**Extending trestle dining table with a lift-up top and locked storage**

**Who it is for**
- Households that seat six every day and more for guests, and want linen and silver locked away in the dining room.
- Buyers who like the traditional Spanish manner.

**Goals**
- Seats six closed and at least eight extended.
- One person extends it without tools.
- Loose parts needed for extending can be stored inside the table.
- The top lifts for access to the storage, stays open by itself and locks shut with a key.

**Size and mass**
- Closed: at most 1800 mm long and 900 mm wide.
- Extended: at least 2250 mm long.
- Height 730 to 760 mm, to suit ordinary dining chairs.
- Knee room: 600 mm above the floor everywhere under the storage.
- At most 75 kg, so that two people can carry it.
- The top opens with the table's back edge 20 mm from a wall.

**Loads**
- 1000 N on the closed top.
- 300 N at the middle of each extension, which sags no more than 2 mm there.
- 200 N in the storage.
- A 200 N push along the table at top height, without racking.
- 100 N at the front edge of the opened top, pushed either way.

**Use**
- Lifting the top takes less than 100 N at its front edge.
- At the joint, extensions lie level with the main top within 0.5 mm, loaded or not.

**Environment**
- Heated homes, 35 to 65 % humidity through the year.

**Volume**
- 100 tables a year.

# The design

## What the brief fixes

The height budget is tight. From 756 mm I take a 22 mm top, an 88 mm deep box and a 22 mm base moulding, which leaves 624 mm for knees. Anything hung under the box eats into the last 24 mm: the batten takes 22 mm, and under a 740 mm table it would leave only 586 mm.

The humidity range moves wood moisture by about 5 points. At 0.27 % a point, a solid walnut field 730 mm wide would move 730 × 0.0027 × 5 = 10 mm. The wide fields are therefore veneered plywood, glued into solid borders.

A top of 1630 × 820 × 22 mm at 650 kg/m³ weighs 19 kg. That decides how it lifts and how it is held.

## Lengthening a top that also lifts

| Choice | Option | Result |
|---|---|---|
| Extension | Draw leaves under the top | At 1800 mm closed they are only 225 mm each, but lifting them with the top takes 117 N; left lying, they cover the storage |
| | Parting top with a centre leaf | Hinges and lock must travel 225 mm with each half |
| | **Loose end leaves on pull-out slides** | Top stays in one piece; leaves go in the storage |
| Slide | Walnut, 42 × 32 mm | Sags 2.8 mm |
| | Walnut, 44 mm deep | Stiff enough, but cuts the end rail half through |
| | **Walnut, 32 mm deep, steel core** | Sags 1.1 mm |
| Lid support | Gas strut alone | Eases lifting, but loses pressure with age and then drops 19 kg |
| | **Stay with a catch, and two struts** | Stay holds by shape; struts slow the fall |
| Racking | Stretcher alone | 100 N × 604 mm per trestle on a 34 mm wide bearer: about 3.6 kN on its screws |
| | **Stretcher and two braces** | Triangles carry the push |

Each leaf is 440 × 820 mm. The guide rails in the well stand 470 mm apart, so a leaf lies between them lengthwise. Two leaves, with the 19 mm buttons under them, stack 82 mm high in a well 95 mm deep.

## A slide with half a table to live in

Opposite slides share a channel, so each has only half the length. A slide is 810 mm long: pushed home, it ends level with the lid's edge. Its inner end is forked and straddles a rib on the centre block, which gains 60 mm. At 400 mm of stroke, 300 mm is still in the box.

Half the leaf load, 150 N, acts 330 mm outside the box. The inner end pushes up with 150 × 330 / 300 = 165 N against two beech runners in the slide's side grooves. The slide then lies level on its notch, with its 0.5 mm of play above the runners, so the play does not drop the leaf.

Sag is 150 × 330² × 630 / 3EI. Walnut alone gives EI = 1.3 × 10⁹ N·mm². An 8 × 25 mm steel flat raises it to 3.35 × 10⁹.

A sprung brass pin drops into a socket at full stroke, and its taper wedges the slide against its stop. A wooden wing inside the well frees it. Two studs under each leaf drop into the slides. Their screws are 1.5 mm off centre, so turning a stud sets the joint with the lid. Two buttons turn into the slides' grooves and hold the leaf down.

Lying straight on the slides, a leaf would stand 0.3 mm under the lid, and 0.3 + 0.25 + 0.4 = 0.95 mm under load. Four brass pads, 0.6 mm thick, stand it 0.3 mm proud instead. Each is picked in steps of 0.1 mm to suit its slide, and a button that then binds has its step pared. A number stamped under the leaf and inside its end rail keeps the leaf to the end where it was fitted. The pads bear on a slide 180 and 480 mm outside the box, which brings its sag to 1.1 mm.

## A 19 kg lid and the hands under it

The hinge pins lie 70 mm inside the lid's back edge, which swings out only 5 mm past its closed position. The lid's weight takes 187 × 340 / 750 = 85 N to lift at the front.

A 10 mm rod runs from an eye under the lid to a stud in a slotted track. A catch falls in behind the stud at 72°. The slot ends at 75°, short of the balance point at 87°, so the lid cannot fall backwards. A 100 N push to close it puts (75 + 17) N·m / 0.19 m = 480 N in the stay. Two leather washers brake the stud while a thumb frees the catch. Below about 50° at a leather friction of 0.6, or 60° at 0.4, they can't hold the lid, and 19 kg falls on any hand there. Two gas struts, damped on closing, must join the stay, sized so that either alone slows the fall; both are to be renewed once the lid grows heavy to lift.

## Trestles that do not rack

The trestles lean 6°. A 200 N push puts 100 N at each trestle's foot, hence 100 × 604 / 384 = 157 N at each end of the stretcher. Each brace carries about 190 N along its chord. The 10 mm rod bows 57 mm off that chord, so it sees 190 × 57 / 98 = 111 MPa.

With the lid up and the leaves out, a 100 N push back at the lid's front edge tips the table with 147 N·m. On feet ending 368 mm from the centreline, its weight would hold it with no more than that. The feet reach 408 mm, still under the top's edge, which adds 55 kg × 9.81 × 0.04 m = 22 N·m.

With the lid up, the box has no top to stop it twisting. A 9 mm floor glued into a 120 mm wide moulding frame closes it from below.

## Pieces, materials and processes at 100 a year

This volume suits routers, jigs and laser cutting without moulds or dies.

| Pieces | Material | Process | What it asks of the shape |
|---|---|---|---|
| Lid and leaf panels, floor | Veneered plywood | Routed; floor sawn | Edges hidden in solid wood |
| Borders, mouldings | Walnut | Mitred, grooved | One section along the length |
| Rails, blocks, slides, latch wings, lid cleats | Walnut | Routed; most drilled in jigs | Round-ended grooves |
| Legs, cross rails | Walnut | Routed from 25 mm boards | Hollows wider than the cutter |
| Stretcher, bearers, batten, cleats | Walnut | Sawn, drilled in jigs | Straight outlines |
| Runners, slide stops, leaf buttons | Beech | Routed or sawn | Waxed or oiled running faces |
| Brace arms, stay | S355 | Bent rod | Straight ends for clamping |
| Knops, buds, stay stud | S355 | Turned, welded on | Blackened after welding |
| Straps, tabs, track, catch, strike, keyhole plate | S355 | Laser-cut | Holes clear of bends |
| Hinge plates, stay eye | S235 | Laser-cut, curled or folded | Inside radius of one thickness |
| Catch rivet | S235 | Turned | Hollow end to roll over |
| Slide cores | S235 | Sawn flat bar | Let in from below |
| Latch pins, leaf studs | Brass | Turned | Round sections |
| Latch and brake springs | Spring steel | Coiled | Closed ends |

The hinge straps curl 4 mm plate to a 5.5 mm inside radius, so their S355 must be ordered in a cold-forming grade.

Bought parts are the chest lock, screws, dowels, spring pins, washers, gas struts, leaf pads and the brake's lock nut.

## Order of assembly

1. Dowel and glue each trestle, then join both to the stretcher.
2. Glue the floor into its mouldings and screw the batten underneath.
3. Join guide rails and end rails. Fit latches, runners and centre blocks, then the long rails.
4. Push in the slides with the latches pulled back, and screw on their stops. Glue in the end cleats and screw on the base.
5. Screw the box to the trestles, then fit the welded braces.
6. Fit lock, hinges, lid, stay, track and struts. Assemble the leaves, fit their pads and stamp each leaf for its end.

## Check against the brief

**Missed:** a lid that falls slowly. The model below doesn't have the two struts yet, and that holds up its release. Their force, their mounts on lid and box, and their room beside the slides, the stay and the stored leaves have to be worked out.

| Target | Verdict |
|---|---|
| Six closed, eight extended | To be tested; 600 mm a place fits the lengths, but the legs stand close to some knees |
| 35 to 65 % humidity | To be tested; the wide fields are plywood, but a 120 mm moulding still moves 1.6 mm across its width |
| Closed size | Met: 1630 × 820 mm |
| Extended length | Met: 2511 mm |
| Height | Met: 756 mm |
| Knee room 600 mm | **Missed in part:** 624 mm under the box, 604 mm under the bearers, 602 mm under the batten; the braces and stretcher hang lower along the table's centreline. Will the buyer accept the braces and stretcher? |
| Mass | 65 kg estimated; to be weighed |
| 20 mm from a wall | Met: needs about 5 mm |
| 1000 N on top | To be tested; 500 N at mid-span of a long rail gives under 8 MPa at the keyhole |
| 300 N on a leaf, 2 mm sag | Met by calculation: 1.1 mm in the slides and 0.4 mm in the leaf |
| 200 N in the well | To be tested; the floor spans 444 mm |
| 200 N push | To be tested; braces at 111 MPa |
| 100 N on the open lid | To be tested; 480 N in the stay. Pushed back with the leaves out, 147 N·m tips it against 147 + 22 = 169 N·m of weight |
| Lift under 100 N | **At risk:** estimated 96 N with the brake at a leather friction of 0.4, but 109 N at 0.6; the brake nut sets it, and the struts must bring it under 100 N |
| Level within 0.5 mm | Met by calculation: the fitted pads stand a leaf 0.3 mm proud. Under load the slides give 0.25 mm at the joint and the leaf bends up to 0.4 mm midway between them, which leaves 0.3 − 0.25 − 0.4 = −0.35 mm |
| Stored loose parts, lock, no tools | Met: both leaves stack 82 mm high in the 95 mm well, the key throws a hook into the lid's strike, and latches and buttons turn or pull by hand |
| One person extends it | To be tested once the struts have settled the lid's lift; a leaf weighs about 5 kg |

The batten costs knee room because it spreads the braces' load across the floor frame. It starts 140 mm in from the table's edge. The slides stay 0.3 mm under the rim so that the shut lid leaves them free, and the leaf pads make up for it.

design.py (build123d, millimetres) builds the pieces and their assembly, and ends with product, the parts list, where each made piece names the folder of its shop programs. Its other words: bodies: what moves as one, the first standing still; joins: how the copies of a body hold; joints: a tree, each at 0 in the pose drawn; after: joints that move first; holds_by: the pair that keeps a setting, or hand, or load; loose: taken away before the rest moves; stops: copies that meet at the end of a range; loops: pins that close a linkage; followers: pushed along until they touch; springs: their two ends; order: each copy with the way it comes from, and how far; show: about six seconds of the product at work; comes_out: pulls right out; along: threaded on before the wire is fixed; pushed: stays until it is moved on; carries: the load of its use; yearly: how many are made in a year; spec: the ratings, loads, sizes and flows of such a product; turn: leaves its place by turning; aside: pushed off its place meanwhile; tolerances: datums, sizes and fits that matter, by piece. Part 1 of 2:

FILE: design.py
"""Walnut trestle table: a lift top over a well, four pull-out slides and two loose leaves."""
from math import asin, copysign, cos, degrees, radians, sin, sqrt, tan

from build123d import *


# Lid and leaves; their fields are boards of 2 mm sawn walnut on a plywood core, which does not move in the glued borders
HEIGHT, TOP_W, TOP_T = 756, 820, 22
LID_L, LID_BORDER, LID_CLEAT = 1630, 45, 55
LID_OPEN, LID_WIDEST = 72, 75  # on the stay's catch, and at the end of its track
LID_SEAMS, LEAF_SEAM, SEAM_DEPTH = (-60, 90), 100, 1  # V-joints between the boards
LEAF_L, LEAF_BORDER, LEAF_CLIP = 440, 55, 20
LEAF_X, LEAF_LEANS = (1095, -1100), (16, 19)
TONGUE_T, TONGUE_L = 8, 10
EDGE_R, LEAD, FIT, PLAY = 2, 1, 0.2, 0.5
RIM = HEIGHT - TOP_T
FIELD_L, FIELD_W = LID_L - 2 * (LID_BORDER + LID_CLEAT), TOP_W - 2 * LID_BORDER

# Box
BOX_L, BOX_W, RAIL_T, RAIL_H = 1410, 660, 22, 88
GUIDE_T, GUIDE_H, BLOCK_L = 30, 55, 130
RIB_W, RIB_H = 18, 34  # the top of a centre block, which the slides' forked tails pass
RELIEF = 1.5  # back rail and back block stay under the rim, so that the lid is not hinge-bound
BASE_W, BASE_T, OGEE_R = 120, 22, 6
CLEAT_W, CLEAT_H = 32, 25
FLOOR_T = 9
DOWEL_D, DOWEL_L, DOWEL_IN = 8, 40, 15
CORNER_DOWELS = (-46, -74)  # from the rim
GUIDE_DOWELS = [(20, -12), (10, -36)]  # staggered, so that a guide rail goes in one way round only
LONG_SCREWS, END_SCREWS = (-620, -310, 0, 310, 620), (-240, 0, 240)  # base to rails
WELL_L, WELL_W, END_X = BOX_L - 2 * RAIL_T, BOX_W - 2 * RAIL_T, (BOX_L - RAIL_T) / 2
BASE_X, BASE_Y, BASE_Z = BOX_L / 2 + 2 * OGEE_R, BOX_W / 2 + 2 * OGEE_R, RIM - RAIL_H - BASE_T
CLEAT_X, CLEAT_TOP = (WELL_L - CLEAT_W) / 2, RIM - RAIL_H + CLEAT_H

# Slides; each bears on its notch in the end rail and on two short runners, with 300 mm in the box at full stroke
SLIDE_L, SLIDE_W, SLIDE_H, STROKE, GROOVE_DEPTH = 810, 42, 32, 400, 6
SLIDE_DROP = 0.3  # under the rim, so that the shut lid leaves them free
FORK_L, FORK_W = 60, 20
CORE_X, CORE_L, CORE_T, CORE_H, CORE_DEPTH = 340, 530, 8, 25, 26  # a steel flat, let in from below, stiffens a slide
RUNNER_L, RUNNER_W, RUNNER_T, RUNNER_IN = 150, 16, 8, 10
STOP_L, STOP_W, STOP_T, STOP_SCREWS = 80, 40, 16, [(-12, -9.5), (12, 9.5)]  # screwed on from above
CHANNEL, GROOVE_W = SLIDE_W + 2 * PLAY, RUNNER_T + PLAY
SLIDE_X, SLIDE_Y, SLIDE_Z = BLOCK_L / 2 - FORK_L + STROKE, (WELL_W - CHANNEL) / 2, -SLIDE_DROP - SLIDE_H / 2
RUNNER_Y, RUNNER_Z = (CHANNEL - RUNNER_W) / 2 + RUNNER_IN, SLIDE_Z - PLAY / 2  # a loaded slide lies level, its play above the runners
GUIDE_Y, STOP_X = WELL_W / 2 - CHANNEL, (WELL_L - STOP_L) / 2 - SLIDE_X
SLIDE_TOP, LAID_X = RIM - SLIDE_DROP, (LID_L + LEAF_L) / 2 + PLAY

# Latches: a sprung pin rides in a slide's groove and drops into a socket at full stroke; its wing is pulled to free it
LATCH_X, WING_L, WING_W, WING_T = 620, 88, 22, 12
NOSE_D, NOSE_L, COLLAR_L, LATCH_OUT, LATCH_TRAVEL = 6, 13, 4, 12, 7
COLLAR_BORE, SPRING_BORE, STEM_BORE, LATCH_PLAY, WING_SEAT = 14, 11, 8, 0.3, 3
KEEP_D, KEEP_L, TIP_D, TIP_L = 8, 7, 4, 6  # the pin's taper in its socket wedges the slide against its stop
STEADY_X, STEADY_D, STEADY_L, STEADY_IN = -28, 4, 24, 8  # a dowel pin keeps the wing level, under the rim
TAP_D, TAP_L, SINK_D, WING_SCREW_L = 4, 10, 9, 16  # the wing's M4 screw
LATCH_SPRING = {"wire": 0.8, "outer": 10.5, "active_coils": 6, "free_length": 28, "fitted_length": 19}
COLLAR_Z = NOSE_L + COLLAR_L - LATCH_OUT

# Under a leaf two studs drop into the slides, and two buttons turn into their grooves
STUD_D, STUD_H, STUD_LEAD, STUD_SLOT = 18, 8, 2, 23
STUD_THROW = 1.5  # a stud is turned about its off-centre screw to set the leaf's joint with the lid
PAD_X, PAD_D, PAD_T = 150, 16, 0.6  # pads between leaf and slides stand the leaf 0.3 mm proud of the lid
BUTTON_X, BUTTON_L, BUTTON_W, BUTTON_H, BUTTON_STEP = -80, 50, 24, 19, 12.2 + PAD_T
BUTTON_BORE, BUTTON_SEAT, WAVE_T, WAVE_ROOM = 12, 14, 0.5, 0.7  # a screw bears on a wave washer
BUTTON_Y = GUIDE_Y - PLAY - BUTTON_W / 2

# Trestles; an outline is a list of corners: across, up, radius
SPLAY, LEG_T = 6, 25
JOINT_Y, JOINT_LOW, JOINT_HIGH = 225, 130, 226  # where leg and cross rail meet
LEG = [(250, -3, 0), (408, -3, 0), (408, 24, 30), (374, 64, 14), (350, 68, 5), (368, 100, 12), (340, 104, 5),
       (342, 122, 9), (312, 130, 20), (322, 174, 18), (362, 178, 12), (354, 208, 11), (336, 210, 5),
       (348, 230, 8), (328, 238, 10), (334, 265, 30), (380, 325, 110), (332, 455, 600), (310, 581, 45),
       (330, 612, 0), (268, 612, 0), (268, 505, 700), (304, 340, 20), (274, 324, 10), (252, 294, 10),
       (286, 278, 18), (278, JOINT_HIGH, 24), (JOINT_Y, JOINT_HIGH, 0), (JOINT_Y, JOINT_LOW, 0),
       (270, 92, 58), (222, 26, 30)]
CROSS_RAIL = [(55, 238, 150), (125, JOINT_HIGH, 200), (JOINT_Y, JOINT_HIGH, 0), (JOINT_Y, JOINT_LOW, 0),
              (176, 166, 60), (112, 136, 40), (72, 158, 8), (44, 136, 40)]
TIE_D, TIE_L, TIE_IN = 10, 50, 18  # the trestles' dowels
RAIL_DOWELS, TOP_DOWELS, STRETCHER_DOWELS = (166, 204), (281, 301), (-25, 0, 25)
BEARER_L, BEARER_W, BEARER_H, BEARER_BEVEL = 680, 34, 20, 30
BEARER_SCREWS = (-230, -120, 120, 230)
STRETCHER_W, STRETCHER_T, STRETCHER_Z = 80, 22, 220
BATTEN_L, BATTEN_W, BATTEN_T, BATTEN_PITCH = 540, 200, 22, (70, 484)  # takes the braces
LEG_H, BATTEN_Z = BASE_Z - BEARER_H, BASE_Z - BATTEN_T
SOLE_X = CLEAT_X + LEG_H * tan(radians(SPLAY))
STRETCHER_X = SOLE_X - STRETCHER_Z * tan(radians(SPLAY)) - LEG_T / 2 / cos(radians(SPLAY))

# Ironwork; a rod is a list of moves: a straight length, or the angle and radius of a bend
PLATE_T, BEND_R = 3, 3

ROD_D, BRACE_SLOPE, SWEEP_R, SCROLL, SCROLL_R = 10, 50, 300, 135, 25
KNOP_D, KNOP_L, KNOP_NECK, KNOP_TIP = 40, 160, 20, 14
BUD_D, BUD_L, BUD_R, BUD_TIP = 18, 16, 22, 4
NECK_R, SOCKET_L, SOCKET_D = 150, 10, 10.1  # the upper bend and the knop's sockets
TAB_X, TAB_L, TAB_W, TAB_SCREWS = 600, 64, 24, (-21, 21)
LOWER_ARM = [30, (BRACE_SLOPE, SWEEP_R), TAB_W, (SCROLL, SCROLL_R), 8]
SINE, COSINE = sin(radians(BRACE_SLOPE)), cos(radians(BRACE_SLOPE))
ARM_START, TAB_Z = KNOP_L / 2 - SOCKET_L, STRETCHER_Z + STRETCHER_T / 2
KNOP_WAIST = sqrt(KNOP_D ** 2 - KNOP_NECK ** 2) / 2
KNOP_X = TAB_X - TAB_W / 2 - SWEEP_R * SINE - (ARM_START + LOWER_ARM[0]) * COSINE
KNOP_Z = TAB_Z + PLATE_T + ROD_D / 2 + SWEEP_R * (1 - COSINE) + (ARM_START + LOWER_ARM[0]) * SINE
NECK_RUN = (BATTEN_Z - PLATE_T - ROD_D / 2 - NECK_R * (1 - COSINE) - KNOP_Z) / SINE
NECK_X = KNOP_X - NECK_RUN * COSINE - NECK_R * SINE - TAB_W / 2
UPPER_ARM = [NECK_RUN - ARM_START, (BRACE_SLOPE, NECK_R), TAB_W]

HINGE_X, HINGE_W, KNUCKLE_W, SHOULDER = 560, 40, 20, 11
STRAP_T, PIN_D, CURL_R, CURL = 4, 10, 5.5, 290  # the strap's eye has play, so that the lid settles on the rim
STRAP = [(HINGE_W / 2, SHOULDER, 3), (13, 154, 5), (33, 152, 12), (33, 184, 12), (10, 182, 3), (17, 200, 12), (0, 224, 4)]
STRAP_SCREWS = [(-10, 45), (10, 45), (0, 168)]
HINGE_T, HINGE_DROP, HINGE_SCREWS = 5, 44, [(-11, 20), (11, 20), (0, 35)]  # the plate behind the back rail
KNUCKLE_ROOM, HOOK_ROOM = 6, 10  # depths of recesses in the lid
HINGE_Y, HINGE_Z = BOX_W / 2 + HINGE_T + PIN_D / 2, RIM - CURL_R

# Stay: its hook is pinned in the lid's eye, and a stud on its foot runs in a track, whose end stops the lid short of its balance
STAY_D, STAY_L, HOOK, HOOK_RISE = 10, 310, [(-50, 15), 20, (140, 15), 24], 50.9
FLAT_L, FLAT_T, FLAT_W, FLAT_END = 28, 0.4 * STAY_D, 1.96 * STAY_D, 12
EYE_Y, EYE_W, EYE_L, EYE_LUG, EYE_D, EYE_SCREWS = 122, 36, 26, 16, 10.5, [(-10, 10), (10, 10), (0, 34)]
COTTER_D, COTTER_L, COTTER_X, HOOK_WASHER_T = 3, 16, 5.3, 2
FOOT_D, FOOT_L, SHANK_D, SHANK_L, THREAD_L, FOOT_RISE = 16, 12.5, 8, 36, 16, 18  # the stud, M8 at its end
TRACK = [(-270, -39, 5), (30, -39, 5), (30, 12, 5), (-55, 12, 5), (-68, 32, 8), (-110, 32, 8), (-123, 12, 5), (-270, 12, 5)]
SHANK_HOLE, TRACK_SPARE, TRACK_SCREWS = 8.4, 4, (-170, -60, 60)
# A spring presses two leather washers on the track: they brake the lid, and hold it above 50 degrees while the catch is freed
BRAKE_SPRING = {"wire": 2, "outer": 13, "active_coils": 4, "free_length": 20.5, "fitted_length": 17}
LEATHER_T, WASHER_T = 1.5, 1.6
# The stud lifts a rocking catch, which falls in behind it; a thumb on its tail frees it
CATCH_L, CATCH_W, CATCH_TAIL, CATCH_DIP = 80, 18, 42, 15
CHECK_X, CHECK_D, CHECK_L, CHECK_HOLE = -23, 4, 10, 10  # a pin in a wide hole ends the catch's swing
PIVOT_D, PIVOT_L, HEAD_D, HEAD_T = 8, 5, 12, 2  # the rivet's shoulder seats on the track and leaves the catch 0.4 of end play
RIVET_D, RIVET_HOLE, RIVET_BORE, ROLL_D, ROLL_T = 6, 6.2, 4, 9, 1  # its hollow end is rolled over behind the track

# Chest lock with a 20 mm backset; the last quarter of the key's full turn throws the hook, so the key comes out locked or open
BACKSET, LOCK_L, LOCK_W, LOCK_H, HUB_D, HUB_W = 20, 70, 9, 36, 19.6, 6
FACE_L, FACE_W, FACE_T, LOCK_SCREWS = 100, 16, 2, (-42, 42)
STRIKE_L, STRIKE_W, STRIKE_R, STRIKE_SCREWS = 70, 20, 3, (-29, 29)
BRIDGE_W, SLOT_L, SLOT_W = 5, 20, 6  # the hook rises through a slot and passes 1 mm over the bridge
KEY_D, KEY_OUT, BOW_D, BIT_L, BIT_T = 5, 22, 24, 8, 2
KEYHOLE_D, KEYHOLE_W, KEYWAY_D = 8, 5.5, 20
ESCUTCHEON, ESCUTCHEON_SCREWS = [(0, 21, 4), (12, 0, 10), (7, -13, 10), (9, -20, 6), (0, -31, 2)], (10, -19)

# Clearance and pilot holes of wood screws by diameter
CLEARANCE, PILOT, PILOT_L = {3: 3.4, 4: 4.5, 5: 5.5}, {3: 2.1, 4: 2.8, 5: 3.5}, 19

# Places
HALVES = [Rot(0, 0, 0), Rot(0, 0, 180)]
QUARTERS = [(half, side) for half in HALVES for side in (-1, 1)]
TRESTLE = Pos(SOLE_X, 0, 0) * Rot(0, -SPLAY, 0) * Plane.YZ.location
BRACE = Pos(KNOP_X, 0, KNOP_Z) * Rot(90, 0, -BRACE_SLOPE)
EYE = Pos(BEND_R + PLATE_T / 2 - CLEAT_X, EYE_Y) * Rot(180, 0, 90)  # on the lid


def lid_place(angle):
    return Pos(0, HINGE_Y, HINGE_Z) * Rot(-angle, 0, 0) * Pos(0, -HINGE_Y, CURL_R)


def stay_ends(angle):
    """The middles of the stay's hook and foot when the lid is so far open."""
    hook, z = (lid_place(angle) * Pos(-CLEAT_X, EYE_Y, -PLATE_T - BEND_R - EYE_LUG)).position, CLEAT_TOP + FOOT_RISE
    return hook, Vector(-CLEAT_X, hook.Y - sqrt(STAY_L ** 2 - (hook.Z - z) ** 2), z)


LID, (HOOK_AT, FOOT_AT) = lid_place(LID_OPEN), stay_ends(LID_OPEN)
STAY = [FLAT_END + STAY_L - HOOK_RISE, *HOOK]
FOOT = Pos(FOOT_AT + (CLEAT_W / 2, 0, 0)) * Plane.YZ.location  # where the stud passes the cleat's face
CATCH, CHECK = FOOT * Rot(0, 0, -CATCH_DIP) * Pos(-CATCH_L, 0), Rot(0, 0, CATCH_DIP / 2) * Pos(CHECK_X, 0)
TRACK_HOLES = [(y - FOOT_AT.Y, -FOOT_RISE - CLEAT_H / 2, PLATE_T) for y in TRACK_SCREWS]


def leaning(x, lean):
    y = SLIDE_Y + SLIDE_W / 2 + (SLIDE_TOP - EDGE_R) * tan(radians(lean)) + EDGE_R / cos(radians(lean))
    return Pos(x, -y, EDGE_R) * Rot(90 - lean, 0, 0) * Pos(0, TOP_W / 2 - EDGE_R, -EDGE_R)


LEAVES = [leaning(LEAF_X[0], LEAF_LEANS[0]) * Rot(0, 0, 180), leaning(LEAF_X[1], LEAF_LEANS[1])]
UP, DOWN = (Align.CENTER, Align.CENTER, Align.MIN), (Align.CENTER, Align.CENTER, Align.MAX)
# The faces that a hole or a screw enters
TOP, BOTTOM, FRONT, BACK, SIDE = Rot(0, 0, 0), Rot(180, 0, 0), Rot(90, 0, 0), Rot(-90, 0, 0), Rot(0, 90, 0)


# Features that several pieces share
def drill(face, points, d, depth):
    with Locations(*[Pos(*p) * face for p in points]):
        Hole(d / 2, depth)


def pilot(face, points, screw):
    drill(face, points, PILOT[screw], PILOT_L)


def countersink(face, points, screw):
    with Locations(*[Pos(*p) * face for p in points]):
        CounterSinkHole(CLEARANCE[screw] / 2, screw, counter_sink_angle=90)


def outline(corners):
    with BuildSketch() as sketch:
        with BuildLine():
            FilletPolyline([c[:2] for c in corners], radius=[c[2] for c in corners], close=True)
        make_face()
    return sketch.sketch


def mirrored(corners):
    return [(-x, y, r) for x, y, r in reversed(corners) if x]


def rod_path(moves):
    with BuildLine() as path:
        at, way = Vector(), Vector(1, 0)
        for move in moves:
            step = JernArc(at, way, move[1], move[0]) if isinstance(move, tuple) else Line(at, at + way * move)
            at, way = step @ 1, step % 1
    return path.wire()


def rod(d, moves):
    with BuildPart() as piece:
        with BuildSketch(Plane.YZ):
            Circle(d / 2)
        sweep(path=rod_path(moves))
    return piece.part


def mitre(length):
    """Mitres both ends of a strip whose outer edge lies on the X axis."""
    for side in (-1, 1):
        split(bisect_by=Plane((side * length / 2, 0, 0), z_dir=(-side, -1, 0)))


# Lid and leaves
def panel(length, width):
    with BuildPart() as piece:
        Box(length, width, TOP_T, align=UP)
        with Locations((0, 0, TOP_T / 2)):
            Box(length + 2 * TONGUE_L, width + 2 * TONGUE_L, TONGUE_T)
    return piece.part


def border(length, width, clipped=()):
    with BuildPart() as piece:
        with Locations((0, width / 2)):
            Box(length, width, TOP_T, align=UP)
        for side in clipped:
            split(bisect_by=Plane((side * (length / 2 - LEAF_CLIP), 0, 0), z_dir=(-side, 1, 0)))
        fillet([e for e in piece.edges().filter_by(Plane.XY) if e.center().Y < LEAF_CLIP], EDGE_R)
        mitre(length)
        with Locations((0, width, TOP_T / 2)):
            Box(length, 2 * (TONGUE_L + PLAY), TONGUE_T + FIT, mode=Mode.SUBTRACT)
    return piece.part


def seams(*places):
    with Locations(*[Pos(0, y, z) * Rot(45, 0, 0) for y, z in places]):
        Box(LID_L, SEAM_DEPTH * sqrt(2), SEAM_DEPTH * sqrt(2), mode=Mode.SUBTRACT)


def strap_outline():
    return outline(STRAP + mirrored(STRAP))


def make_lid_panel():
    hinges = [Pos(x, HINGE_Y) * Rot(0, 0, 180) for x in (-HINGE_X, HINGE_X)]
    with BuildPart() as piece:
        add(panel(FIELD_L, FIELD_W))
        seams(*[(y, z) for y in LID_SEAMS for z in (0, TOP_T)])
        with BuildSketch():  # straps and strike lie flush, clear of the slides
            with Locations(*hinges):
                add(strap_outline())
            offset(amount=PLAY)
        extrude(amount=STRAP_T, mode=Mode.SUBTRACT)
        with BuildSketch():
            with Locations((0, -SLIDE_Y)):
                RectangleRounded(STRIKE_L, STRIKE_W, STRIKE_R)
            offset(amount=PLAY)
        extrude(amount=PLATE_T, mode=Mode.SUBTRACT)
        with BuildSketch():  # room for the knuckles
            with Locations(*hinges):
                RectangleRounded(HINGE_W + 4, 2 * SHOULDER + 8, 4)
        extrude(amount=KNUCKLE_ROOM, mode=Mode.SUBTRACT)
        with BuildSketch():  # room for the lock's hook
            with Locations((0, -SLIDE_Y)):
                SlotOverall(2 * SLOT_L + BRIDGE_W + 2, 10)
        extrude(amount=HOOK_ROOM, mode=Mode.SUBTRACT)
        pilot(TOP, [(h * Pos(*p)).position for h in hinges for p in STRAP_SCREWS], 4)
        pilot(TOP, [(EYE * Pos(x, -y)).position for x, y in EYE_SCREWS], 4)
        pilot(TOP, [(x, -SLIDE_Y) for x in STRIKE_SCREWS], 3)
    return piece.part


def make_lid_cleat():
    with BuildPart() as piece:
        add(panel(LID_CLEAT, FIELD_W))
        with Locations((-LID_CLEAT / 2, 0, TOP_T / 2)):
            Box(2 * (TONGUE_L + PLAY), TOP_W, TONGUE_T + FIT, mode=Mode.SUBTRACT)
    return piece.part


def make_lid_long_border():
    return border(LID_L, LID_BORDER)


def make_lid_end_border():
    return border(TOP_W, LID_BORDER)


def make_leaf_panel():
    with BuildPart() as piece:
        add(panel(LEAF_L - 2 * LEAF_BORDER, TOP_W - 2 * LEAF_BORDER))
        seams((LEAF_SEAM, TOP_T))
        pilot(TOP, [(0, -SLIDE_Y), (0, SLIDE_Y)], 4)
        pilot(TOP, [(BUTTON_X, -BUTTON_Y), (BUTTON_X, BUTTON_Y)], 5)
    return piece.part


def make_leaf_inner_border():
    return border(TOP_W, LEAF_BORDER)


def make_leaf_outer_border():
    return border(TOP_W, LEAF_BORDER, clipped=(-1, 1))


def make_leaf_side_border():
    return border(LEAF_L, LEAF_BORDER, clipped=(1,))


def make_leaf_stud():
    with BuildPart() as piece:
        Cylinder(STUD_D / 2, STUD_H, align=UP)
        chamfer(piece.edges().sort_by(Axis.Z)[-1], STUD_LEAD)
        countersink(TOP, [(0, STUD_THROW, STUD_H)], 4)
    return piece.part


def button_outline(tongue):
    with BuildSketch() as sketch:
        SlotCenterPoint(((BUTTON_W - BUTTON_L + tongue) / 2, 0), (tongue, 0), BUTTON_W)
    return sketch.sketch


def make_leaf_button():
    with BuildPart() as piece:
        extrude(button_outline(0), BUTTON_STEP)
        extrude(Pos(0, 0, BUTTON_STEP) * button_outline(GROOVE_DEPTH), BUTTON_H - BUTTON_STEP)
        with Locations((0, 0, BUTTON_H)):
            CounterBoreHole(CLEARANCE[5] / 2, BUTTON_BORE / 2, BUTTON_H - BUTTON_SEAT)
    return piece.part


# Box; a rail's origin lies on the rim
def runner_grooves():
    with BuildPart() as grooves:
        with BuildSketch(Plane.XZ):
            with Locations((-SLIDE_X, RUNNER_Z), (SLIDE_X, RUNNER_Z)):
                SlotOverall(RUNNER_L + 2, RUNNER_T)
        extrude(amount=RUNNER_IN, both=True)
    return grooves.part

def long_rail():
    with BuildPart() as piece:
        with Locations((0, -RAIL_T / 2)):
            Box(BOX_L, RAIL_T, RAIL_H, align=DOWN)
        add(runner_grooves(), mode=Mode.SUBTRACT)
        drill(BACK, [(x, 0, z) for x in (-END_X, END_X) for z in CORNER_DOWELS], DOWEL_D, DOWEL_IN + 1)
        pilot(BOTTOM, [(x, -RAIL_T / 2, -RAIL_H) for x in LONG_SCREWS], 4)
    return piece.part


def keyhole():
    with BuildSketch() as sketch:
        Circle(KEYHOLE_D / 2)
        with Locations((0, -BIT_L / 2)):
            SlotCenterToCenter(BIT_L, KEYHOLE_W, rotation=90)
    return sketch.sketch


def make_front_rail():
    with BuildPart() as piece:
        add(long_rail())
        with BuildSketch(Plane.XZ):
            with Locations((0, -BACKSET)):
                add(keyhole())
        extrude(amount=RAIL_T, mode=Mode.SUBTRACT)
        pilot(FRONT, [(0, -RAIL_T, z - BACKSET) for z in ESCUTCHEON_SCREWS], 3)
    return piece.part


def make_back_rail():
    with BuildPart() as piece:
        add(long_rail())
        split(bisect_by=Plane.XY.offset(-RELIEF), keep=Keep.BOTTOM)
        pilot(FRONT, [(x + u, -RAIL_T, -CURL_R - v) for x in (-HINGE_X, HINGE_X) for u, v in HINGE_SCREWS], 4)
    return piece.part

def make_end_rail():
    with BuildPart() as piece:
        Box(RAIL_T, WELL_W, RAIL_H, align=DOWN)
        with Locations((0, -SLIDE_Y), (0, SLIDE_Y)):
            Box(RAIL_T, CHANNEL, SLIDE_DROP + SLIDE_H, align=DOWN, mode=Mode.SUBTRACT)
        for side in (-1, 1):
            drill(BACK, [(0, side * WELL_W / 2, z) for z in CORNER_DOWELS], DOWEL_D, DOWEL_L - DOWEL_IN)
            drill(SIDE, [(-RAIL_T / 2, side * (GUIDE_Y - y), z) for y, z in GUIDE_DOWELS], DOWEL_D, DOWEL_IN + 1)
        pilot(BOTTOM, [(0, y, -RAIL_H) for y in END_SCREWS], 4)
    return piece.part


def make_guide_rail():
    with BuildPart() as piece:
        with Locations((0, GUIDE_T / 2)):
            Box(WELL_L, GUIDE_T, GUIDE_H, align=DOWN)
        add(runner_grooves(), mode=Mode.SUBTRACT)
        drill(SIDE, [(x / 2, y, z) for x in (-WELL_L, WELL_L) for y, z in GUIDE_DOWELS], DOWEL_D, DOWEL_L - DOWEL_IN)
        for d, depth in ((COLLAR_BORE, LATCH_TRAVEL), (SPRING_BORE, LATCH_SPRING["fitted_length"]), (STEM_BORE, GUIDE_T)):
            drill(FRONT, [(x, 0, SLIDE_Z) for x in (-LATCH_X, LATCH_X)], d, COLLAR_Z + depth)
        drill(FRONT, [(side * (LATCH_X + STEADY_X), 0, SLIDE_Z) for side in (-1, 1)], STEADY_D + 2 * PLAY, GUIDE_T)
    return piece.part


def make_runner():
    with BuildPart() as piece:
        with BuildSketch():
            SlotOverall(RUNNER_L, RUNNER_T)
        extrude(amount=RUNNER_W / 2, both=True)
    return piece.part


def block(top):
    with BuildPart() as piece:
        with Locations((0, 0, -RIB_H)):
            Box(BLOCK_L, CHANNEL, GUIDE_H - RIB_H, align=DOWN)
        with BuildSketch(Plane.XY.offset(-RIB_H)):
            SlotOverall(BLOCK_L, RIB_W)
        extrude(amount=RIB_H + top)
    return piece.part


def make_centre_block():
    return block(-RELIEF)


def make_lock_block():
    with BuildPart() as piece:
        add(block(0))
        Box(FACE_L + PLAY, CHANNEL, FACE_T, align=DOWN, mode=Mode.SUBTRACT)
        with BuildSketch():
            SlotOverall(LOCK_L + PLAY, LOCK_W + PLAY)
        extrude(amount=-LOCK_H - 1, mode=Mode.SUBTRACT)
        drill(FRONT, [(0, 0, -BACKSET)], KEYWAY_D, CHANNEL)
        pilot(TOP, [(x, 0) for x in LOCK_SCREWS], 3)
    return piece.part


def make_slide():
    with BuildPart() as piece:
        with BuildSketch(Plane.YZ):
            Rectangle(SLIDE_W, SLIDE_H)
            with Locations((-SLIDE_W / 2, 0), (SLIDE_W / 2, 0)):
                Rectangle(2 * GROOVE_DEPTH, GROOVE_W, mode=Mode.SUBTRACT)
        extrude(amount=SLIDE_L)
        with BuildSketch():
            SlotOverall(2 * FORK_L, FORK_W)
        extrude(amount=SLIDE_H, both=True, mode=Mode.SUBTRACT)
        with BuildSketch(Pos(CORE_X, 0, -SLIDE_H / 2)):
            SlotCenterToCenter(CORE_L, CORE_T + FIT)
        extrude(amount=CORE_DEPTH, mode=Mode.SUBTRACT)
        with BuildSketch(Pos(LAID_X - SLIDE_X, 0, SLIDE_H / 2)):
            SlotOverall(STUD_SLOT, STUD_D + 2 * FIT, rotation=90)
        extrude(amount=-STUD_H - 1, mode=Mode.SUBTRACT)
        keep = LATCH_X - SLIDE_X - (KEEP_D - NOSE_D) / 2
        drill(FRONT, [(keep, y / 2) for y in (-SLIDE_W, SLIDE_W)], KEEP_D, GROOVE_DEPTH + KEEP_L)
        countersink(TOP, [(STOP_X + x, y, SLIDE_H / 2) for x, y in STOP_SCREWS], 4)
    return piece.part


def make_slide_core():
    with BuildPart() as piece:
        Box(CORE_L, CORE_T, CORE_H, align=DOWN)
    return piece.part


def make_slide_stop():
    with BuildPart() as piece:
        Box(STOP_L, STOP_W, STOP_T, align=DOWN)
        pilot(TOP, STOP_SCREWS, 4)
    return piece.part


# A latch's origin lies on the guide rail's face toward the slide
def make_latch_pin():
    with BuildPart() as piece:
        with Locations((0, 0, COLLAR_Z)):
            Cylinder(NOSE_D / 2, COLLAR_L + NOSE_L - TIP_L, align=DOWN)
            Cylinder((COLLAR_BORE - LATCH_PLAY) / 2, COLLAR_L, align=DOWN)
            Cylinder((STEM_BORE - LATCH_PLAY) / 2, GUIDE_T + WING_SEAT - COLLAR_Z, align=UP)
        with Locations((0, 0, -LATCH_OUT)):
            Cone(TIP_D / 2, NOSE_D / 2, TIP_L, align=UP)
        drill(TOP, [(0, 0, GUIDE_T + WING_SEAT)], TAP_D, TAP_L)
    return piece.part


def make_latch_wing():
    with BuildPart() as piece:
        with BuildSketch():
            SlotOverall(WING_L, WING_W)
        extrude(amount=WING_T)
        fillet(piece.edges().group_by(Axis.Z)[-1], EDGE_R)
        with Locations((0, 0, WING_T)):
            CounterSinkHole(CLEARANCE[TAP_D] / 2, SINK_D / 2, counter_sink_angle=90)
        drill(TOP, [(0, 0)], STEM_BORE, WING_SEAT)
        drill(TOP, [(STEADY_X, 0)], STEADY_D, STEADY_IN)
    return piece.part


def moulding(length, screws):
    with BuildPart() as piece:
        with BuildSketch(Plane.YZ):
            with BuildLine():
                nose, waist, crest = (0, BASE_T - 2 * OGEE_R), (OGEE_R, BASE_T - OGEE_R), (2 * OGEE_R, BASE_T)
                Polyline(nose, (0, 0), (BASE_W, 0), (BASE_W, BASE_T), crest)
                RadiusArc(crest, waist, OGEE_R)
                RadiusArc(waist, nose, -OGEE_R)
            make_face()
            with Locations((BASE_W, BASE_T / 2)):
                Rectangle(2 * (TONGUE_L + PLAY), FLOOR_T + FIT, mode=Mode.SUBTRACT)
        extrude(amount=length / 2, both=True)
        mitre(length)
        countersink(BOTTOM, [(x, 2 * OGEE_R + RAIL_T / 2) for x in screws], 4)
    return piece.part


def make_long_moulding():
    with BuildPart() as piece:
        add(moulding(2 * BASE_X, LONG_SCREWS))
        pilot(BOTTOM, [(side * BATTEN_PITCH[0] / 2, BASE_Y - BATTEN_PITCH[1] / 2) for side in (-1, 1)], 4)
    return piece.part


def make_end_moulding():
    with BuildPart() as piece:
        add(moulding(2 * BASE_Y, END_SCREWS))
        drill(BOTTOM, [(x, BASE_X - CLEAT_X) for x in BEARER_SCREWS], CLEARANCE[5], BASE_T)
    return piece.part


def make_floor():
    with BuildPart() as piece:
        Box(2 * (BASE_X - BASE_W + TONGUE_L), 2 * (BASE_Y - BASE_W + TONGUE_L), FLOOR_T)
    return piece.part


def make_end_cleat():
    with BuildPart() as piece:
        Box(CLEAT_W, WELL_W, CLEAT_H, align=DOWN)
        drill(TOP, [(0, y) for y in BEARER_SCREWS], PILOT[5], CLEAT_H)  # through, so that it fits either way up
    return piece.part


def make_stay_cleat():
    with BuildPart() as piece:
        add(make_end_cleat())
        drill(SIDE, [(0, y, -CLEAT_H / 2) for y in (*TRACK_SCREWS, -TRACK_SCREWS[0])], PILOT[4], CLEAT_W)  # fits either way round
    return piece.part


# Trestles
def scroll_board(corners):
    """A board sawn to an outline, its edges eased everywhere but at the joints."""
    with BuildPart() as piece:
        extrude(outline(corners), LEG_T / 2, both=True)
        joints = [Vector(a[0] + b[0], a[1] + b[1]) / 2 for a, b in zip(corners, corners[1:]) if a[2] == b[2] == 0]
        fillet([e for e in piece.edges().filter_by(Plane.XY) if all((e.center() - j).length > LEG_T / 2 + FIT for j in joints)], EDGE_R)
        drill(SIDE, [(y, v) for y in (-JOINT_Y, JOINT_Y) for v in RAIL_DOWELS], TIE_D, TIE_L / 2 + 1)
    return piece.part


def make_right_leg():
    upright = Rot(SPLAY, 0, 0)
    with BuildPart() as piece:
        add(scroll_board(LEG))
        with Locations(upright * Pos(0, LEG_H / 2)):
            Box(TOP_W, LEG_H, TOP_W, mode=Mode.INTERSECT)
        with Locations(upright):
            drill(BACK, [(y, LEG_H, CLEAT_X - SOLE_X) for y in TOP_DOWELS], TIE_D, TIE_L - TIE_IN)
    return piece.part


def make_left_leg():
    with BuildPart() as piece:
        add(make_right_leg())
        mirror(about=Plane.YZ, mode=Mode.REPLACE)
    return piece.part


def make_cross_rail():
    with BuildPart() as piece:
        add(scroll_board(CROSS_RAIL + mirrored(CROSS_RAIL)))
        with Locations(Rot(SPLAY, 0, 0)):
            drill(BOTTOM, [(y, STRETCHER_Z, STRETCHER_X - SOLE_X) for y in STRETCHER_DOWELS], TIE_D, TIE_IN + 1)
    return piece.part


def make_bearer():
    with BuildPart() as piece:
        with BuildSketch(Plane.YZ):
            Trapezoid(BEARER_L, BEARER_H, 90 - BEARER_BEVEL, rotation=180)
        extrude(amount=BEARER_W / 2, both=True)
        drill(TOP, [(0, side * y) for side in (-1, 1) for y in TOP_DOWELS], TIE_D, BEARER_H)
        countersink(BOTTOM, [(0, y, -BEARER_H / 2) for y in BEARER_SCREWS], 5)
    return piece.part


def make_stretcher():
    with BuildPart() as piece:
        with BuildSketch(Plane.XZ):
            Trapezoid(2 * STRETCHER_X + STRETCHER_T * tan(radians(SPLAY)), STRETCHER_T, 90 - SPLAY)
        extrude(amount=STRETCHER_W / 2, both=True)
        fillet(piece.edges().filter_by(Axis.X), EDGE_R)
        drill(SIDE, [(x, y) for x in (-STRETCHER_X, STRETCHER_X) for y in STRETCHER_DOWELS], TIE_D, TIE_L - TIE_IN)
        pilot(TOP, [(x, y, STRETCHER_T / 2) for x in (-TAB_X, TAB_X) for y in TAB_SCREWS], 4)
    return piece.part


def make_batten():
    with BuildPart() as piece:
        Box(BATTEN_W, BATTEN_L, BATTEN_T, align=UP)
        with GridLocations(*BATTEN_PITCH, 2, 2):
            countersink(BOTTOM, [(0, 0)], 4)
        drill(BOTTOM, [(x, y) for x in (-NECK_X, NECK_X) for y in TAB_SCREWS], PILOT[4], BATTEN_T)
    return piece.part


# Ironwork
def make_lower_arm():
    return rod(ROD_D, LOWER_ARM)


def make_upper_arm():
    return rod(ROD_D, UPPER_ARM)


def make_knop():
    with BuildPart() as piece:
        with BuildSketch():
            Polygon((0, 0), (KNOP_L / 2, 0), (KNOP_L / 2, KNOP_TIP / 2), (KNOP_WAIST, KNOP_NECK / 2), align=None)
            mirror(about=Plane.YZ)
            Circle(KNOP_D / 2)
            split(bisect_by=Plane.ZX)
        revolve(axis=Axis.X)
        drill(SIDE, [(-KNOP_L / 2, 0), (KNOP_L / 2, 0)], SOCKET_D, SOCKET_L)
    return piece.part


def make_bud():
    with BuildPart() as piece:
        with BuildSketch():
            with BuildLine():
                Polyline((0, BUD_D / 2), (0, 0), (BUD_L, 0), (BUD_L, BUD_TIP / 2))
                RadiusArc((0, BUD_D / 2), (BUD_L, BUD_TIP / 2), BUD_R)
            make_face()
        revolve(axis=Axis.X)
    return piece.part


def make_brace_tab():
    with BuildPart() as piece:
        with BuildSketch():
            SlotOverall(TAB_L, TAB_W, rotation=90)
        extrude(amount=PLATE_T)
        countersink(TOP, [(0, y, PLATE_T) for y in TAB_SCREWS], 4)
    return piece.part


def bend(width, thickness, radius, angle):
    """Sheet that lies on z = 0, toward -y, bends up from the X axis."""
    with BuildPart() as piece:
        with BuildSketch(Plane.XZ):
            Rectangle(width, thickness, align=(Align.CENTER, Align.MIN))
        revolve(axis=Axis((0, 0, thickness + radius), (1, 0, 0)), revolution_arc=angle)
    return piece.part


def make_hinge_strap():
    with BuildPart() as piece:
        with BuildSketch():
            add(strap_outline(), rotation=180)
            Rectangle(KNUCKLE_W, SHOULDER, align=(Align.CENTER, Align.MAX))
        extrude(amount=STRAP_T)
        countersink(TOP, [(x, -y, STRAP_T) for x, y in STRAP_SCREWS], 4)
        add(bend(KNUCKLE_W, STRAP_T, CURL_R, CURL))
    return piece.part


def make_hinge_plate():
    with BuildPart() as piece:
        with BuildSketch() as sketch:
            Rectangle(HINGE_W, HINGE_DROP, align=(Align.CENTER, Align.MAX))
            fillet(sketch.vertices().group_by(Axis.Y)[0], HINGE_W / 4)
        extrude(amount=HINGE_T)
        countersink(TOP, [(x, -y, HINGE_T) for x, y in HINGE_SCREWS], 4)
        add(bend(HINGE_W, HINGE_T, PIN_D / 2, CURL))
        Box(KNUCKLE_W + 2 * PLAY, 2 * SHOULDER, HINGE_W, mode=Mode.SUBTRACT)
    return piece.part


def make_stay_eye():
    with BuildPart() as piece:
        with BuildSketch():
            Rectangle(EYE_W, EYE_L, align=(Align.CENTER, Align.MAX))
            with Locations((0, -EYE_L)):
                Circle(EYE_W / 2)
        extrude(amount=PLATE_T)
        countersink(TOP, [(x, -y, PLATE_T) for x, y in EYE_SCREWS], 4)
        add(bend(EYE_W, PLATE_T, BEND_R, 90))
        with BuildSketch(Pos(0, BEND_R, PLATE_T + BEND_R + EYE_LUG) * FRONT):
            Rectangle(EYE_W, EYE_LUG, align=(Align.CENTER, Align.MAX))
            Circle(EYE_W / 2)
            Circle(EYE_D / 2, mode=Mode.SUBTRACT)
        extrude(amount=-PLATE_T)
    return piece.part


def make_stay():
    round_again = Plane.YZ.offset(FLAT_L + 1.2 * STAY_D)
    with BuildPart() as piece:
        add(rod(STAY_D, STAY))
        split(bisect_by=round_again)
        Box(FLAT_L, FLAT_T, FLAT_W, align=(Align.MIN, Align.CENTER, Align.CENTER))
        with BuildSketch(Plane.YZ.offset(FLAT_L)):
            Rectangle(FLAT_T, FLAT_W)
        with BuildSketch(round_again):
            Circle(STAY_D / 2)
        loft()
        drill(FRONT, [(FLAT_END, 0)], SHANK_D + FIT, FLAT_T)
        drill(TOP, [(FLAT_END + STAY_L, y) for y in (-COTTER_X, COTTER_X)], COTTER_D, STAY_D)
    return piece.part


def make_stay_stud():
    with BuildPart() as piece:
        Cylinder(SHANK_D / 2, SHANK_L, align=UP)
        chamfer(piece.edges().sort_by(Axis.Z)[-1], LEAD)
        Cylinder(FOOT_D / 2, FOOT_L, align=DOWN)
        Cylinder(SHANK_D / 2, FOOT_L + FLAT_T, align=DOWN)
    return piece.part


def make_stay_track():
    shut, widest = [stay_ends(angle)[1].Y - FOOT_AT.Y for angle in (0, LID_WIDEST)]
    with BuildPart() as piece:
        with BuildSketch():
            add(outline(TRACK))
            SlotCenterPoint(((shut - TRACK_SPARE + widest) / 2, 0), (widest - (SHANK_HOLE - SHANK_D) / 2, 0), SHANK_HOLE, mode=Mode.SUBTRACT)
        extrude(amount=PLATE_T)
        pivot = FOOT.inverse() * CATCH
        drill(TOP, [pivot.position], RIVET_HOLE, PLATE_T)
        drill(TOP, [(pivot * CHECK).position], CHECK_D, PLATE_T)
        countersink(TOP, TRACK_HOLES, 4)
    return piece.part


def make_stay_catch():
    with BuildPart() as piece:
        with BuildSketch():
            SlotCenterPoint(((CATCH_L - CATCH_TAIL) / 2, 0), (CATCH_L, 0), CATCH_W)
            Circle(CATCH_L - FOOT_D / 2, mode=Mode.INTERSECT)  # the stud presses straight toward the rivet
        extrude(amount=PLATE_T)
        drill(TOP, [(0, 0)], PIVOT_D + FIT, PLATE_T)
        drill(TOP, [(CHECK_X, 0)], CHECK_HOLE, PLATE_T)
    return piece.part


def make_stay_rivet():
    with BuildPart() as piece:
        Cylinder(PIVOT_D / 2, PIVOT_L, align=DOWN)
        with Locations((0, 0, -PIVOT_L)):
            Cylinder(HEAD_D / 2, HEAD_T, align=DOWN)
        Cylinder(RIVET_D / 2, PLATE_T, align=UP)
        with Locations((0, 0, PLATE_T)):
            Cylinder(ROLL_D / 2, ROLL_T, align=UP)
        drill(TOP, [(0, 0, PLATE_T)], RIVET_BORE, ROLL_T)
    return piece.part

def make_strike():
    with BuildPart() as piece:
        with BuildSketch():
            RectangleRounded(STRIKE_L, STRIKE_W, STRIKE_R)
            with GridLocations(SLOT_L + BRIDGE_W, 0, 2, 1):
                Rectangle(SLOT_L, SLOT_W, mode=Mode.SUBTRACT)
        extrude(amount=PLATE_T)
        countersink(TOP, [(x, 0, PLATE_T) for x in STRIKE_SCREWS], 3)
    return piece.part


def make_escutcheon():
    with BuildPart() as piece:
        with BuildSketch():
            add(outline(ESCUTCHEON + mirrored(ESCUTCHEON)))
            add(keyhole(), mode=Mode.SUBTRACT)
        extrude(amount=PLATE_T)
        countersink(TOP, [(0, y, PLATE_T) for y in ESCUTCHEON_SCREWS], 3)
    return piece.part

# Bought parts; the lock's origin lies on the key's axis
def make_lock_case():
    with BuildPart() as piece:
        with Locations((0, 0, BACKSET)):
            Box(FACE_L, FACE_W, FACE_T, align=DOWN)
        with BuildSketch(Plane.XY.offset(BACKSET)):
            SlotOverall(LOCK_L, LOCK_W)
        extrude(amount=-LOCK_H)
        with BuildSketch(Plane.XZ):
            Polygon((-30, -10), (10, -10), (10, 10), (-4, 10), (-4, BACKSET), (-30, BACKSET), align=None)
        extrude(amount=1.7, both=True, mode=Mode.SUBTRACT)
        drill(FRONT, [(0, 0)], HUB_D + FIT, (HUB_W + FIT) / 2)
        with BuildSketch(Plane.XZ):
            Circle((KEY_D + FIT) / 2)
            Rectangle(BIT_T + PLAY, BIT_L + PLAY, align=(Align.CENTER, Align.MAX))
        extrude(amount=LOCK_W, both=True, mode=Mode.SUBTRACT)
        countersink(TOP, [(x, 0, BACKSET) for x in LOCK_SCREWS], 3)
    return piece.part


def make_lock_bolt():
    with BuildPart() as piece:
        with BuildSketch(Plane.XZ):
            Polygon((0, -4), (-24, -4), (-24, 4), (-28, 4), (-28, -5), (-26, -10), (0, -10), align=None)
        extrude(amount=1.5, both=True)
        Cylinder(HUB_D / 2, HUB_W, rotation=(90, 0, 0))
        with BuildSketch(Plane.XZ):  # the bit turns freely for three quarters
            Circle(BIT_L + FIT)
            with Locations((BIT_T / 2 + 0.05, -BIT_T / 2 - 0.05)):
                Rectangle(BIT_L, BIT_L, align=(Align.MIN, Align.MAX), mode=Mode.SUBTRACT)
            Circle((KEY_D + PLAY) / 2)
        extrude(amount=HUB_W, both=True, mode=Mode.SUBTRACT)
    return piece.part


def make_key():
    reach = CHANNEL / 2 + RAIL_T + KEY_OUT
    with BuildPart() as piece:
        with BuildSketch(Plane.XZ.offset(-LOCK_W / 2)):
            Circle(KEY_D / 2)
        extrude(amount=reach + (LOCK_W - BOW_D) / 2 + 3)
        Box(BIT_T, 5, BIT_L, align=DOWN)
        with BuildSketch(Plane.YZ):
            with Locations((-reach, 0)):
                Circle(BOW_D / 2)
                Circle(BOW_D / 2 - 4, mode=Mode.SUBTRACT)
        extrude(amount=1.5, both=True)
    return piece.part


def wood_screw(d, length):
    with BuildPart() as piece:
        with BuildSketch(Plane.XZ):
            Polygon((0, 0), (0, -length), (0.15, -length), (d / 2, 1.2 * d - length), (d / 2, -d / 2), (d, 0), align=None)
        revolve(axis=Axis.Z)
    return piece.part


def pin(d, length, lead=LEAD):
    with BuildPart() as piece:
        Cylinder(d / 2, length, align=DOWN)
        chamfer(piece.edges().filter_by(GeomType.CIRCLE), lead)
    return piece.part


def ring(bore, outside, length):
    with BuildPart() as piece:
        Cylinder(outside / 2, length, align=UP)
        Hole(bore / 2)
    return piece.part


def coil(wire, outer, fitted_length, **_):
    return ring(outer - 2 * wire, outer, fitted_length)


def make_latch_spring():
    return coil(**LATCH_SPRING)


def make_brake_spring():
    return coil(**BRAKE_SPRING)


def spring_pin(d, length):
    with BuildPart() as piece:  # drawn as fitted and without its slit
        add(pin(d, length, d / 20))
        Hole(0.4 * d)
    return piece.part


def make_brake_nut():
    with BuildPart() as piece:
        with BuildSketch():
            RegularPolygon(13 / 2, 6, major_radius=False)
        extrude(amount=6.8)
        Cylinder(6, 9.2, align=UP)
        Hole(SHANK_D / 2)
    return piece.part


def make_wing_dowel():
    with BuildPart() as piece:
        Cylinder(STEADY_D / 2, STEADY_L, align=UP)
    return piece.part


def make_leaf_pad():
    with BuildPart() as piece:
        Cylinder(PAD_D / 2, PAD_T, align=UP)
    return piece.part


def make_wing_screw():
    with BuildPart() as piece:
        Cylinder(TAP_D / 2, WING_SCREW_L, align=DOWN)
        Cone(TAP_D / 2, SINK_D / 2, (SINK_D - TAP_D) / 2, align=DOWN)
    return piece.part


def round_head_screw(d, length):
    with BuildPart() as piece:
        with BuildSketch(Plane.XZ):
            with BuildLine():
                rim, crown = (d, 0), (0, 0.7 * d)
                Polyline(rim, (d / 2, 0), (d / 2, d - length), (0.15, -length), (0, -length), crown)
                TangentArc(crown, rim, tangent=(1, 0))
            make_face()
        revolve(axis=Axis.Z)
    return piece.part


SLIDES = [h * Pos(SLIDE_X, s * SLIDE_Y, RIM + SLIDE_Z) for h, s in QUARTERS]
RUNNERS = [p * Pos(0, s * out * RUNNER_Y, RUNNER_Z - SLIDE_Z) * FRONT for out in (1, -1) for p, (_, s) in zip(SLIDES, QUARTERS)]
LATCHES = [h * Pos(LATCH_X, s * GUIDE_Y, RIM + SLIDE_Z) * Rot(90 * s, 0, 0) for h, s in QUARTERS]
STUDS = [p * h * Pos(0, SLIDE_Y + STUD_THROW) * BOTTOM for p in LEAVES for h in HALVES]
BUTTONS = [p * Pos(BUTTON_X, 0) * h * Pos(0, BUTTON_Y) * BOTTOM for p in LEAVES for h in HALVES]
PADS = [p * Pos(x, y) * BOTTOM for p in LEAVES for x in (-PAD_X, PAD_X) for y in (-SLIDE_Y, SLIDE_Y)]
ROD = Plane(FOOT_AT, HOOK_AT - FOOT_AT, Vector(1, 0, 0).cross(HOOK_AT - FOOT_AT)).location
BRAKE = FOOT * Pos(0, 0, PLATE_T + LEATHER_T + WASHER_T)
TABS = [h * p for h in HALVES for p in (Pos(TAB_X, 0, TAB_Z), Pos(NECK_X, 0, BATTEN_Z) * BOTTOM)]
STRAPS = [LID * Pos(x, HINGE_Y, STRAP_T) * Rot(0, 180, 0) for x in (-HINGE_X, HINGE_X)]
PLATES = [Pos(x, BOX_W / 2, HINGE_Z) * Rot(-90, 0, 180) for x in (-HINGE_X, HINGE_X)]
LOCK, STRIKE = Pos(0, -SLIDE_Y, RIM - BACKSET), LID * Pos(0, -SLIDE_Y, PLATE_T) * BOTTOM
KEYHOLE = Pos(0, -BOX_W / 2, RIM - BACKSET) * FRONT
BUD = BRACE * Pos(ARM_START, 0) * Pos(rod_path(LOWER_ARM) @ 1) * Rot(0, 0, BRACE_SLOPE + SCROLL)

if __name__ == "__main__":
    def copies(piece, places, x=0, y=0, z=0):
        return [place * Pos(x, y, z) * piece for place in places]

    def pair(piece, place):
        return copies(piece, [half * place for half in HALVES])

    dowel, tie = pin(DOWEL_D, DOWEL_L), pin(TIE_D, TIE_L)
    small_screw, screw, long_screw = wood_screw(3, 16), wood_screw(4, 20), wood_screw(4, 40)
    assembly = Compound(children=[
        Pos(0, 0, STRETCHER_Z) * make_stretcher(),  # Stretcher-1
        *pair(make_right_leg(), TRESTLE),  # Right leg
        *pair(make_left_leg(), TRESTLE),  # Left leg
        *pair(make_cross_rail(), TRESTLE),  # Cross rail
        *pair(make_bearer(), Pos(CLEAT_X, 0, LEG_H + BEARER_H / 2)),  # Bearer
        *[h * TRESTLE * Pos(s * JOINT_Y + TIE_L / 2, v) * SIDE * tie for h, s in QUARTERS for v in RAIL_DOWELS],  # Rail dowel
        *[h * Pos(CLEAT_X, s * y, LEG_H + TIE_IN) * tie for h, s in QUARTERS for y in TOP_DOWELS],  # Top dowel
        *[h * Pos(STRETCHER_X + TIE_IN, y, STRETCHER_Z) * SIDE * tie for h in HALVES for y in STRETCHER_DOWELS],  # Stretcher dowel
        Pos(0, -WELL_W / 2, RIM) * make_front_rail(),  # Front rail-1
        Pos(0, WELL_W / 2, RIM) * Rot(0, 0, 180) * make_back_rail(),  # Back rail-1
        *pair(make_end_rail(), Pos(END_X, 0, RIM)),  # End rail
        *pair(make_guide_rail(), Pos(0, -GUIDE_Y, RIM)),  # Guide rail
        *[h * Pos(END_X, s * (WELL_W / 2 + DOWEL_IN), RIM + z) * Rot(-90 * s, 0, 0) * dowel for h, s in QUARTERS for z in CORNER_DOWELS],  # Corner dowel
        *[h * Pos(WELL_L / 2 + DOWEL_IN, s * (GUIDE_Y - y), RIM + z) * SIDE * dowel for h, s in QUARTERS for y, z in GUIDE_DOWELS],  # Guide dowel
        *copies(make_runner(), RUNNERS),  # Runner
        Pos(0, -SLIDE_Y, RIM) * make_lock_block(),  # Lock block-1
        Pos(0, SLIDE_Y, RIM) * make_centre_block(),  # Centre block-1
        Pos(CLEAT_X, 0, CLEAT_TOP) * make_end_cleat(),  # End cleat-1
        Pos(-CLEAT_X, 0, CLEAT_TOP) * make_stay_cleat(),  # Stay cleat-1
        *pair(make_long_moulding(), Pos(0, -BASE_Y, BASE_Z)),  # Long moulding
        *pair(make_end_moulding(), Pos(BASE_X, 0, BASE_Z) * Rot(0, 0, 90)),  # End moulding
        Pos(0, 0, BASE_Z + (BASE_T - FIT) / 2) * make_floor(),  # Floor-1
        Pos(0, 0, BATTEN_Z) * make_batten(),  # Batten-1
        *[h * Pos(x, (BOX_W - RAIL_T) / 2, BASE_Z) * BOTTOM * long_screw for h in HALVES for x in LONG_SCREWS],  # Base screw
        *[h * Pos(END_X, y, BASE_Z) * BOTTOM * long_screw for h in HALVES for y in END_SCREWS],  # Base screw
        *[p * Pos(0, 0, BATTEN_Z) * BOTTOM * long_screw for p in GridLocations(*BATTEN_PITCH, 2, 2)],  # Batten screw
        *copies(wood_screw(5, 60), [h * Pos(CLEAT_X, y, LEG_H) * BOTTOM for h in HALVES for y in BEARER_SCREWS]),  # Bearer screw
        *pair(make_knop(), BRACE),  # Knop
        *pair(make_lower_arm(), BRACE * Pos(ARM_START, 0)),  # Lower arm
        *pair(make_upper_arm(), BRACE * Rot(0, 0, 180) * Pos(ARM_START, 0)),  # Upper arm
        *pair(make_bud(), BUD),  # Bud
        *copies(make_brace_tab(), TABS),  # Brace tab
        *[p * Pos(0, y, PLATE_T) * screw for p in TABS for y in TAB_SCREWS],  # Brace screw
        *copies(make_slide(), SLIDES),  # Slide
        *copies(make_slide_core(), SLIDES, CORE_X, 0, CORE_DEPTH - SLIDE_H / 2),  # Slide core
        *copies(make_slide_stop(), SLIDES, STOP_X, 0, -SLIDE_H / 2),  # Slide stop
        *copies(wood_screw(4, 45), [p * Pos(STOP_X + x, y, SLIDE_H / 2) for p in SLIDES for x, y in STOP_SCREWS]),  # Stop screw
        *copies(make_latch_pin(), LATCHES),  # Latch pin
        *copies(make_latch_spring(), LATCHES, 0, 0, COLLAR_Z),  # Latch spring
        *copies(make_latch_wing(), LATCHES, 0, 0, GUIDE_T),  # Latch wing
        *copies(make_wing_dowel(), LATCHES, STEADY_X, 0, GUIDE_T + STEADY_IN - STEADY_L),  # Wing dowel
        *copies(make_wing_screw(), LATCHES, 0, 0, GUIDE_T + WING_T),  # Wing screw
        LOCK * make_lock_case(),  # Lock case-1
        LOCK * make_lock_bolt(),  # Lock bolt-1
        LOCK * make_key(),  # Key-1
        *[LOCK * Pos(x, 0, BACKSET) * small_screw for x in LOCK_SCREWS],  # Lock screw
        KEYHOLE * make_escutcheon(),  # Escutcheon-1
        *[KEYHOLE * Pos(0, y, PLATE_T) * small_screw for y in ESCUTCHEON_SCREWS],  # Escutcheon screw
        LID * make_lid_panel(),  # Lid panel-1
        *copies(make_lid_cleat(), [LID * h * Pos((FIELD_L + LID_CLEAT) / 2, 0) for h in HALVES]),  # Lid cleat
        *copies(make_lid_long_border(), [LID * h * Pos(0, -TOP_W / 2) for h in HALVES]),  # Lid long border
        *copies(make_lid_end_border(), [LID * h * Pos(LID_L / 2, 0) * Rot(0, 0, 90) for h in HALVES]),  # Lid end border
        STRIKE * make_strike(),  # Strike-1
        *[STRIKE * Pos(x, 0, PLATE_T) * small_screw for x in STRIKE_SCREWS],  # Strike screw
        *copies(make_hinge_strap(), STRAPS),  # Hinge strap
        *copies(make_hinge_plate(), PLATES),  # Hinge plate
        *copies(spring_pin(PIN_D, HINGE_W), [Pos(x + HINGE_W / 2, HINGE_Y, HINGE_Z) * SIDE for x in (-HINGE_X, HINGE_X)]),  # Hinge pin
        *copies(wood_screw(4, 16), [p * Pos(x, -y, STRAP_T) for p in STRAPS for x, y in STRAP_SCREWS]),  # Strap screw
        *[p * Pos(x, -y, HINGE_T) * screw for p in PLATES for x, y in HINGE_SCREWS],  # Hinge screw
        LID * EYE * make_stay_eye(),  # Stay eye-1
        *[LID * EYE * Pos(x, -y, PLATE_T) * screw for x, y in EYE_SCREWS],  # Eye screw
        ROD * Pos(-FLAT_END, 0) * make_stay(),  # Stay-1
